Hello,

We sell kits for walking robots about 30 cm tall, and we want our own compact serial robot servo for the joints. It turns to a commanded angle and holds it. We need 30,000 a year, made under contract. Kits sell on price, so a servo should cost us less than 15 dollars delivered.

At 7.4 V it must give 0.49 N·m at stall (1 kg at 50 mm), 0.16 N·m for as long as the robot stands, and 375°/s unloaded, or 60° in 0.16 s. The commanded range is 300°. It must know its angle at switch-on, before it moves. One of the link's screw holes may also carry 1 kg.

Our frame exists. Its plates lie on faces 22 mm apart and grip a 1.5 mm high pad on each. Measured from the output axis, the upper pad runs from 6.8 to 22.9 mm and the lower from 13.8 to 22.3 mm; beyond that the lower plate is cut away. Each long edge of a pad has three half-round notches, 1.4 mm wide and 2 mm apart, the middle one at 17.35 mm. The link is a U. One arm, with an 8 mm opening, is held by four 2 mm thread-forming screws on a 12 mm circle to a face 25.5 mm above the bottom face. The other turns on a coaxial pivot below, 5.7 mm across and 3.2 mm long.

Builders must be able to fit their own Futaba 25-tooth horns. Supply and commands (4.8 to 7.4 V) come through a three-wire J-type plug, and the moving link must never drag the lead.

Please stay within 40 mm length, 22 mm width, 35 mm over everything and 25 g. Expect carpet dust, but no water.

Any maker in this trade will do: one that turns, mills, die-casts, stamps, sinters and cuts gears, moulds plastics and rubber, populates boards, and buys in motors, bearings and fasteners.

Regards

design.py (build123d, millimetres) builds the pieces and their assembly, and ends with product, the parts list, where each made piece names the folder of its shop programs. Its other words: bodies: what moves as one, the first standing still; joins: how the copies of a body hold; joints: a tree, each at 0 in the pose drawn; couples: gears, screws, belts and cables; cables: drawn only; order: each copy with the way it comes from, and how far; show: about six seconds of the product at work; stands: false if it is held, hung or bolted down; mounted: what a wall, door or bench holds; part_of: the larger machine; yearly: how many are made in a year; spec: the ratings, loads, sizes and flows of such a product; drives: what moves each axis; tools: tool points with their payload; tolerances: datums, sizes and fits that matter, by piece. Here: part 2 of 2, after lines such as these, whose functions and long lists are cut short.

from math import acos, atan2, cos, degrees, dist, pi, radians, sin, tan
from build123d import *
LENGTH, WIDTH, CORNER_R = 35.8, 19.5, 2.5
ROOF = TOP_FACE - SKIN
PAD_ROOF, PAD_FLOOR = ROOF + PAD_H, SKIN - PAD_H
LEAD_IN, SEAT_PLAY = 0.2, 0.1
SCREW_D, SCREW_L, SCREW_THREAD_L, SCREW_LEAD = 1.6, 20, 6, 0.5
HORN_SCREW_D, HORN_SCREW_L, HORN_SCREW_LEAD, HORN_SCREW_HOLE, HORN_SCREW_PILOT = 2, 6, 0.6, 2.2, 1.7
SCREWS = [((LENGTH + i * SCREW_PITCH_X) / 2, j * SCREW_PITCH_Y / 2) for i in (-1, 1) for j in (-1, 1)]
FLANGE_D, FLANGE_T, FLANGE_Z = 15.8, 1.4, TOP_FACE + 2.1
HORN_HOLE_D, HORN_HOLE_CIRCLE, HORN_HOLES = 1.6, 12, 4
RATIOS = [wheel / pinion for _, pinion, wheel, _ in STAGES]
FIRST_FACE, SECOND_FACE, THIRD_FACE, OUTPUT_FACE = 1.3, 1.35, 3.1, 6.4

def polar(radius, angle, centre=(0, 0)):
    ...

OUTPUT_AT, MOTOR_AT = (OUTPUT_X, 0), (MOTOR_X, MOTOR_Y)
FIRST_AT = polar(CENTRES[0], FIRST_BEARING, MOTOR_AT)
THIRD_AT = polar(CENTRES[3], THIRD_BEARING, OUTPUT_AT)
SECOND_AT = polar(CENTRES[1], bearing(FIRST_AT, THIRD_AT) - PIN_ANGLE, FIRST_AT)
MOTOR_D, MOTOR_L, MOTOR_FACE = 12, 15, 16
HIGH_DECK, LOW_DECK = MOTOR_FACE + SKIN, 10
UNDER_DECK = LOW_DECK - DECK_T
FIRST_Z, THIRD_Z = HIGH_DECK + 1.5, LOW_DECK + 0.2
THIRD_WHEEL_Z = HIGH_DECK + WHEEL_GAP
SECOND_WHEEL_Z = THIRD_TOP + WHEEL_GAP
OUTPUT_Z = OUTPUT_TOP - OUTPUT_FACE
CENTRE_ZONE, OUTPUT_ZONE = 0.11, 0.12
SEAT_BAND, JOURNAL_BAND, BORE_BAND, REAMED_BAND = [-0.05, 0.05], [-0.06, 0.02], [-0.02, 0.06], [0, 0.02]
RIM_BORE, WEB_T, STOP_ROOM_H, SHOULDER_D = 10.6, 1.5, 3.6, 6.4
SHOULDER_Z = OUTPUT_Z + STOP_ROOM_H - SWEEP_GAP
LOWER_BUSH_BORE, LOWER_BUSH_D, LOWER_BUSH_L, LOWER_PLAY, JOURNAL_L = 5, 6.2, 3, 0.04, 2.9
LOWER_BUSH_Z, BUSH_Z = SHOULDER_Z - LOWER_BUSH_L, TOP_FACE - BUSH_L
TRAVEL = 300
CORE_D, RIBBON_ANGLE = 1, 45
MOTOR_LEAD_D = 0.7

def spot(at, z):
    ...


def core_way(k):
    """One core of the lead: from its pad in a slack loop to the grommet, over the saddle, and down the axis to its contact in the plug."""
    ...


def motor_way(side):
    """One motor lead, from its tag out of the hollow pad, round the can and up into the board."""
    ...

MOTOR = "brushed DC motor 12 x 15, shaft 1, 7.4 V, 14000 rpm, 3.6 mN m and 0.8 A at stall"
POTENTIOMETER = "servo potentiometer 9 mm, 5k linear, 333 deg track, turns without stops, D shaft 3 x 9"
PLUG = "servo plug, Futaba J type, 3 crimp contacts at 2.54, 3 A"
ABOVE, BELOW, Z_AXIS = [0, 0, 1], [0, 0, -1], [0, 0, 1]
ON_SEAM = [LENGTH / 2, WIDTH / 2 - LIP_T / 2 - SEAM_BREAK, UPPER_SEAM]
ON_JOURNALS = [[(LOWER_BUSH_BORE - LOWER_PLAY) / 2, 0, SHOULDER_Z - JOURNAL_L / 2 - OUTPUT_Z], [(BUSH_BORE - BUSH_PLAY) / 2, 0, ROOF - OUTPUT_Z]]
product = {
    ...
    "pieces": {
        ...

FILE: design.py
        "Second gear": {"folder": "second_gear", "material": "PBT-GF30", "finish": "#ddd6c2 plastic"},
        "First gear": {"folder": "first_gear", "material": "PA6-GF30", "finish": "white plastic"},
        "Motor pinion": {"folder": "motor_pinion", "material": "brass C360", "finish": "brass"},
        "Output bush": {"folder": "output_bush", "material": "brass C360", "finish": "brass"},
        "Lower bush": {"folder": "lower_bush", "material": "brass C360", "finish": "brass"},
        "Grommet": {"folder": "grommet", "material": "rubber NBR", "finish": "black rubber"},
        "Control board": {"folder": "control_board", "material": "FR4", "finish": "green plastic"},
        "Motor": {"bought": MOTOR, "material": "steel, nickel plated", "finish": "nickel", "grams": 5.2},
        "Motor rotor": {"bought": MOTOR, "material": "steel and copper", "finish": "copper", "grams": 2.2},
        "Potentiometer": {"bought": POTENTIOMETER, "material": "PBT, tinned brass legs", "finish": "#24503c plastic", "grams": 0.7},
        "Potentiometer shaft": {"bought": POTENTIOMETER, "material": "brass", "finish": "brass", "grams": 0.65},
        "Gear pin": {"bought": "steel pin 1 x 6.7, hardened and ground", "material": "hardened steel, 60 HRC", "finish": "ground steel", "grams": 0.04},
        "Second gear pin": {"bought": "steel pin 1.2 x 6.7, hardened and ground", "material": "hardened steel, 60 HRC", "finish": "ground steel", "grams": 0.06},
        "Main gear pin": {"bought": "steel pin 1.5 x 14, hardened and ground", "material": "hardened steel, 60 HRC", "finish": "ground steel", "grams": 0.19},
        "Case screw": {"bought": "thread-forming screw for plastics 1.6 x 20, small pan head, cross recess", "material": "steel, nickel plated", "finish": "nickel", "grams": 0.32,
                       "threads": [{"male": True, "d": SCREW_D, "pitch": -SCREW_LEAD, "from": [0, 0, SCREW_THREAD_L - SCREW_L], "to": [0, 0, -SCREW_L]}]},
        "Horn screw": {"bought": "thread-forming screw for plastics 2 x 6, pan head, cross recess", "material": "steel, black zinc", "finish": "blackened steel", "grams": 0.2,
                       "threads": [{"male": True, "d": HORN_SCREW_D, "pitch": -HORN_SCREW_LEAD, "from": [0, 0, 0], "to": [0, 0, -HORN_SCREW_L]}]},
        "Plug": {"bought": PLUG, "material": "PBT", "finish": "black plastic", "grams": 0.25},
        "Plug contact": {"bought": PLUG, "material": "phosphor bronze, gold plated", "finish": "gold", "grams": 0.07},
    },
    "bodies": {
        "case": ["Middle case-1"],
        "output": ["Output gear-1", "Horn-1", "Horn screw-1", "Potentiometer shaft-1"],
        "third gear": ["Third gear-1", "Third pinion-1"],
        "second gear": ["Second gear-1"],
        "first gear": ["First gear-1"],
        "rotor": ["Motor rotor-1", "Motor pinion-1"],
    },
    "joins": [
        ["Motor-1", "Middle case-1", "glue"],
        ["Motor pinion-1", "Motor rotor-1", "press"],
        ["Third gear-1", "Third pinion-1", "press"],
        ["Gear pin-1", "Middle case-1", "press"],
        ["Second gear pin-1", "Middle case-1", "press"],
        ["Main gear pin-1", "Middle case-1", "press"],
        ["Lower bush-1", "Middle case-1", "press"],
        ["Output bush-1", "Top cover-1", "press"],
        ["Horn-1", "Output gear-1", "press"],
        ["Potentiometer-1", "Middle case-1", "press"],  # on four crush ribs
        ["Potentiometer shaft-1", "Output gear-1", "press"],  # on three crush ribs
        ["Potentiometer-1", "Control board-1", "solder"],
        ["Grommet-1", "Bottom cover-1", "press"],
    ],
    # The output's range is the controller's; rib and lug meet 5 degrees further on, within the potentiometer's track
    "joints": [
        {"name": "output", "type": "hinge", "on": "case", "moves": "output", "at": spot(OUTPUT_AT, ROOF), "axis": Z_AXIS, "range": [-TRAVEL / 2, TRAVEL / 2]},
        {"name": "third gear", "type": "hinge", "on": "case", "moves": "third gear", "at": spot(THIRD_AT, THIRD_WHEEL_Z), "axis": Z_AXIS},
        {"name": "second gear", "type": "hinge", "on": "case", "moves": "second gear", "at": spot(SECOND_AT, SECOND_WHEEL_Z), "axis": Z_AXIS},
        {"name": "first gear", "type": "hinge", "on": "case", "moves": "first gear", "at": spot(FIRST_AT, FIRST_Z + FIRST_FACE), "axis": Z_AXIS},
        {"name": "rotor", "type": "hinge", "on": "case", "moves": "rotor", "at": spot(MOTOR_AT, MOTOR_FACE), "axis": Z_AXIS},
    ],
    "couples": [
        {"follows": "third gear", "drive": "output", "ratio": -RATIOS[3], "between": ["Third pinion-1", "Output gear-1"]},
        {"follows": "second gear", "drive": "third gear", "ratio": -RATIOS[2], "between": ["Second gear-1", "Third gear-1"]},
        {"follows": "first gear", "drive": "second gear", "ratio": -RATIOS[1], "between": ["First gear-1", "Second gear-1"]},
        {"follows": "rotor", "drive": "first gear", "ratio": -RATIOS[0], "between": ["Motor pinion-1", "First gear-1"]},
    ],
    # Stall: 3.4 mN m behind the bridge x 201 x 0.72 = 0.49 N m, a third of it lasting. Free: 13600 rpm with the train / 201 = 60 degrees in 0.15 s.
    "drives": [{"joint": "output", "by": ["Motor-1", "Motor rotor-1"], "rated": 0.16, "peak": 0.49, "speed": 375, "brake": False}],
    # The horn bears 1 kg at a hole. The link belongs to the robot: at 50 mm the servo holds 0.33 kg for good, and 1 kg stalls it
    "tools": [{"on": "Horn-1", "at": spot(polar(HORN_HOLE_CIRCLE / 2, 0, OUTPUT_AT), FLANGE_Z + FLANGE_T), "payload_kg": 1}],
    # Supply: 4.8 to 7.4 V, 0.8 A at stall, from the robot's battery by the red and black cores (28 AWG) and the 3 A plug.
    # Logic rail: 3.3 V, 10 mA, from the regulator U3; it feeds the controller U1, the potentiometer and the thermistor.
    # Motor: H-bridge U2 (1.8 A) with a shunt in its return, by two leads to the tags. There is no brake.
    # Potentiometer: three legs in the board, wiper to U1's converter. Commands: white core, through clamp diode and resistor to U1.
    # The servo has no fuse or stop circuit of its own: the robot's supply has both. U1's firmware, which is not written here, closes the loop,
    # holds the shunt's current to 0.77 A, folds it back to 0.27 A after 2 s, and cuts it when the thermistor beside the motor's can reads 70 C.
    "cables": [
        {"d": CORE_D, "finish": "black plastic", "through": core_way(-1)},
        {"d": CORE_D, "finish": "#e8202c plastic", "through": core_way(0)},
        {"d": CORE_D, "finish": "white plastic", "through": core_way(1)},
        {"d": MOTOR_LEAD_D, "finish": "black plastic", "through": motor_way(-1)},
        {"d": MOTOR_LEAD_D, "finish": "#e8202c plastic", "through": motor_way(1)},
    ],
    # In each piece one half of the mould cores all gear centres, which are measured from the first pin.
    # The steel of seats, bores and journals is cut safe, and brought to size after the first shots
    "tolerances": {
        "Middle case": {"datums": [ON_SEAM, [*FIRST_AT, HIGH_DECK], [*OUTPUT_AT, LOWER_BUSH_Z + 1]],
                        "features": [*({"at": at, "position": CENTRE_ZONE} for at in ([*MOTOR_AT, HIGH_DECK - LEAD_IN], [*SECOND_AT, HIGH_DECK], [*THIRD_AT, UNDER_DECK])),
                                     {"at": [*OUTPUT_AT, LOWER_BUSH_Z + 1], "position": OUTPUT_ZONE, "size": SEAT_BAND}]},
        "Top cover": {"datums": [ON_SEAM, [*FIRST_AT, PAD_ROOF], [*OUTPUT_AT, ROOF]],
                      "features": [*({"at": at, "position": CENTRE_ZONE} for at in ([*SECOND_AT, PAD_ROOF], [*THIRD_AT, ROOF])),
                                   {"at": [*OUTPUT_AT, ROOF], "position": OUTPUT_ZONE, "size": SEAT_BAND}]},
        "Output gear": {"datums": [[(LOWER_BUSH_BORE + SHOULDER_D) / 4, 0, SHOULDER_Z - OUTPUT_Z], ON_JOURNALS[0]],
                        "features": [{"at": at, "size": JOURNAL_BAND} for at in ON_JOURNALS]},
        **{gear: {"features": [{"at": [0, 0, 1], "size": BORE_BAND}]} for gear in ("First gear", "Second gear")},
        "Third pinion": {"features": [{"at": [0, 0, 1], "size": REAMED_BAND}]},
    },
    # Potentiometer, lead and motor leads are soldered to the board on the bench; the motor leads go to their tags once it is in.
    # The lead's free end is threaded through grommet and boss as the bottom cover closes, and gets its plug last
    "order": [
        {"put": ["Middle case-1"]},
        {"put": ["Lower bush-1"], "from": ABOVE, "travel": 10},
        {"group": "motor", "steps": [{"put": ["Motor-1", "Motor rotor-1"]}, {"put": ["Motor pinion-1"], "from": ABOVE, "travel": 5}]},
        {"put": ["@motor"], "from": BELOW, "travel": 20},
        {"group": "board", "steps": [{"put": ["Control board-1"]}, {"put": ["Potentiometer-1", "Potentiometer shaft-1"], "from": ABOVE, "travel": 5}]},
        {"put": ["@board"], "from": BELOW, "travel": 20},
        {"group": "bottom", "steps": [{"put": ["Bottom cover-1"]}, {"put": ["Grommet-1"], "from": ABOVE, "travel": 8}]},
        {"put": ["@bottom"], "from": BELOW, "travel": 10},
        {"put": ["Gear pin-1", "Second gear pin-1", "Main gear pin-1"], "from": ABOVE, "travel": 12},
        {"put": ["Output gear-1"], "from": ABOVE, "travel": 12},
        {"put": ["First gear-1"], "from": ABOVE, "travel": 10},
        {"group": "third", "steps": [{"put": ["Third pinion-1"]}, {"put": ["Third gear-1"], "from": ABOVE, "travel": 5}]},
        {"put": ["@third"], "from": ABOVE, "travel": 14},
        {"put": ["Second gear-1"], "from": ABOVE, "travel": 10},
        {"group": "top", "steps": [{"put": ["Top cover-1"]}, {"put": ["Output bush-1"], "from": ABOVE, "travel": 5}]},
        {"put": ["@top"], "from": ABOVE, "travel": 12},
        {"put": [f"Case screw-{k + 1}" for k in range(len(SCREWS))], "from": ABOVE, "travel": 26},
        {"put": ["Horn-1"], "from": ABOVE, "travel": 6},
        {"put": ["Horn screw-1"], "from": ABOVE, "travel": 8},
        {"put": ["Plug-1", "Plug contact-1", "Plug contact-2", "Plug contact-3"], "from": [-1, 0, 0], "travel": 20},
    ],
    "show": [
        {"move": {"output": 60}, "seconds": 0.8},
        {"move": {"output": -60}, "seconds": 1.2},
        {"move": {"output": TRAVEL / 2}, "seconds": 1.4},
        {"move": {"output": -TRAVEL / 2}, "seconds": 1.8},
        {"move": {"output": 0}, "seconds": 1},
    ],
    "stands": False,
    "mounted": ["Top cover-1", "Bottom cover-1"],  # the robot's frame grips their pads
    "part_of": "small humanoid robot",
    "spec": {"size": [LENGTH, WIDTH, None], "grams": 22, "volts": 7.4,
             "loads": [{"joint": "output", "newton_metres": 0.49}]},
}
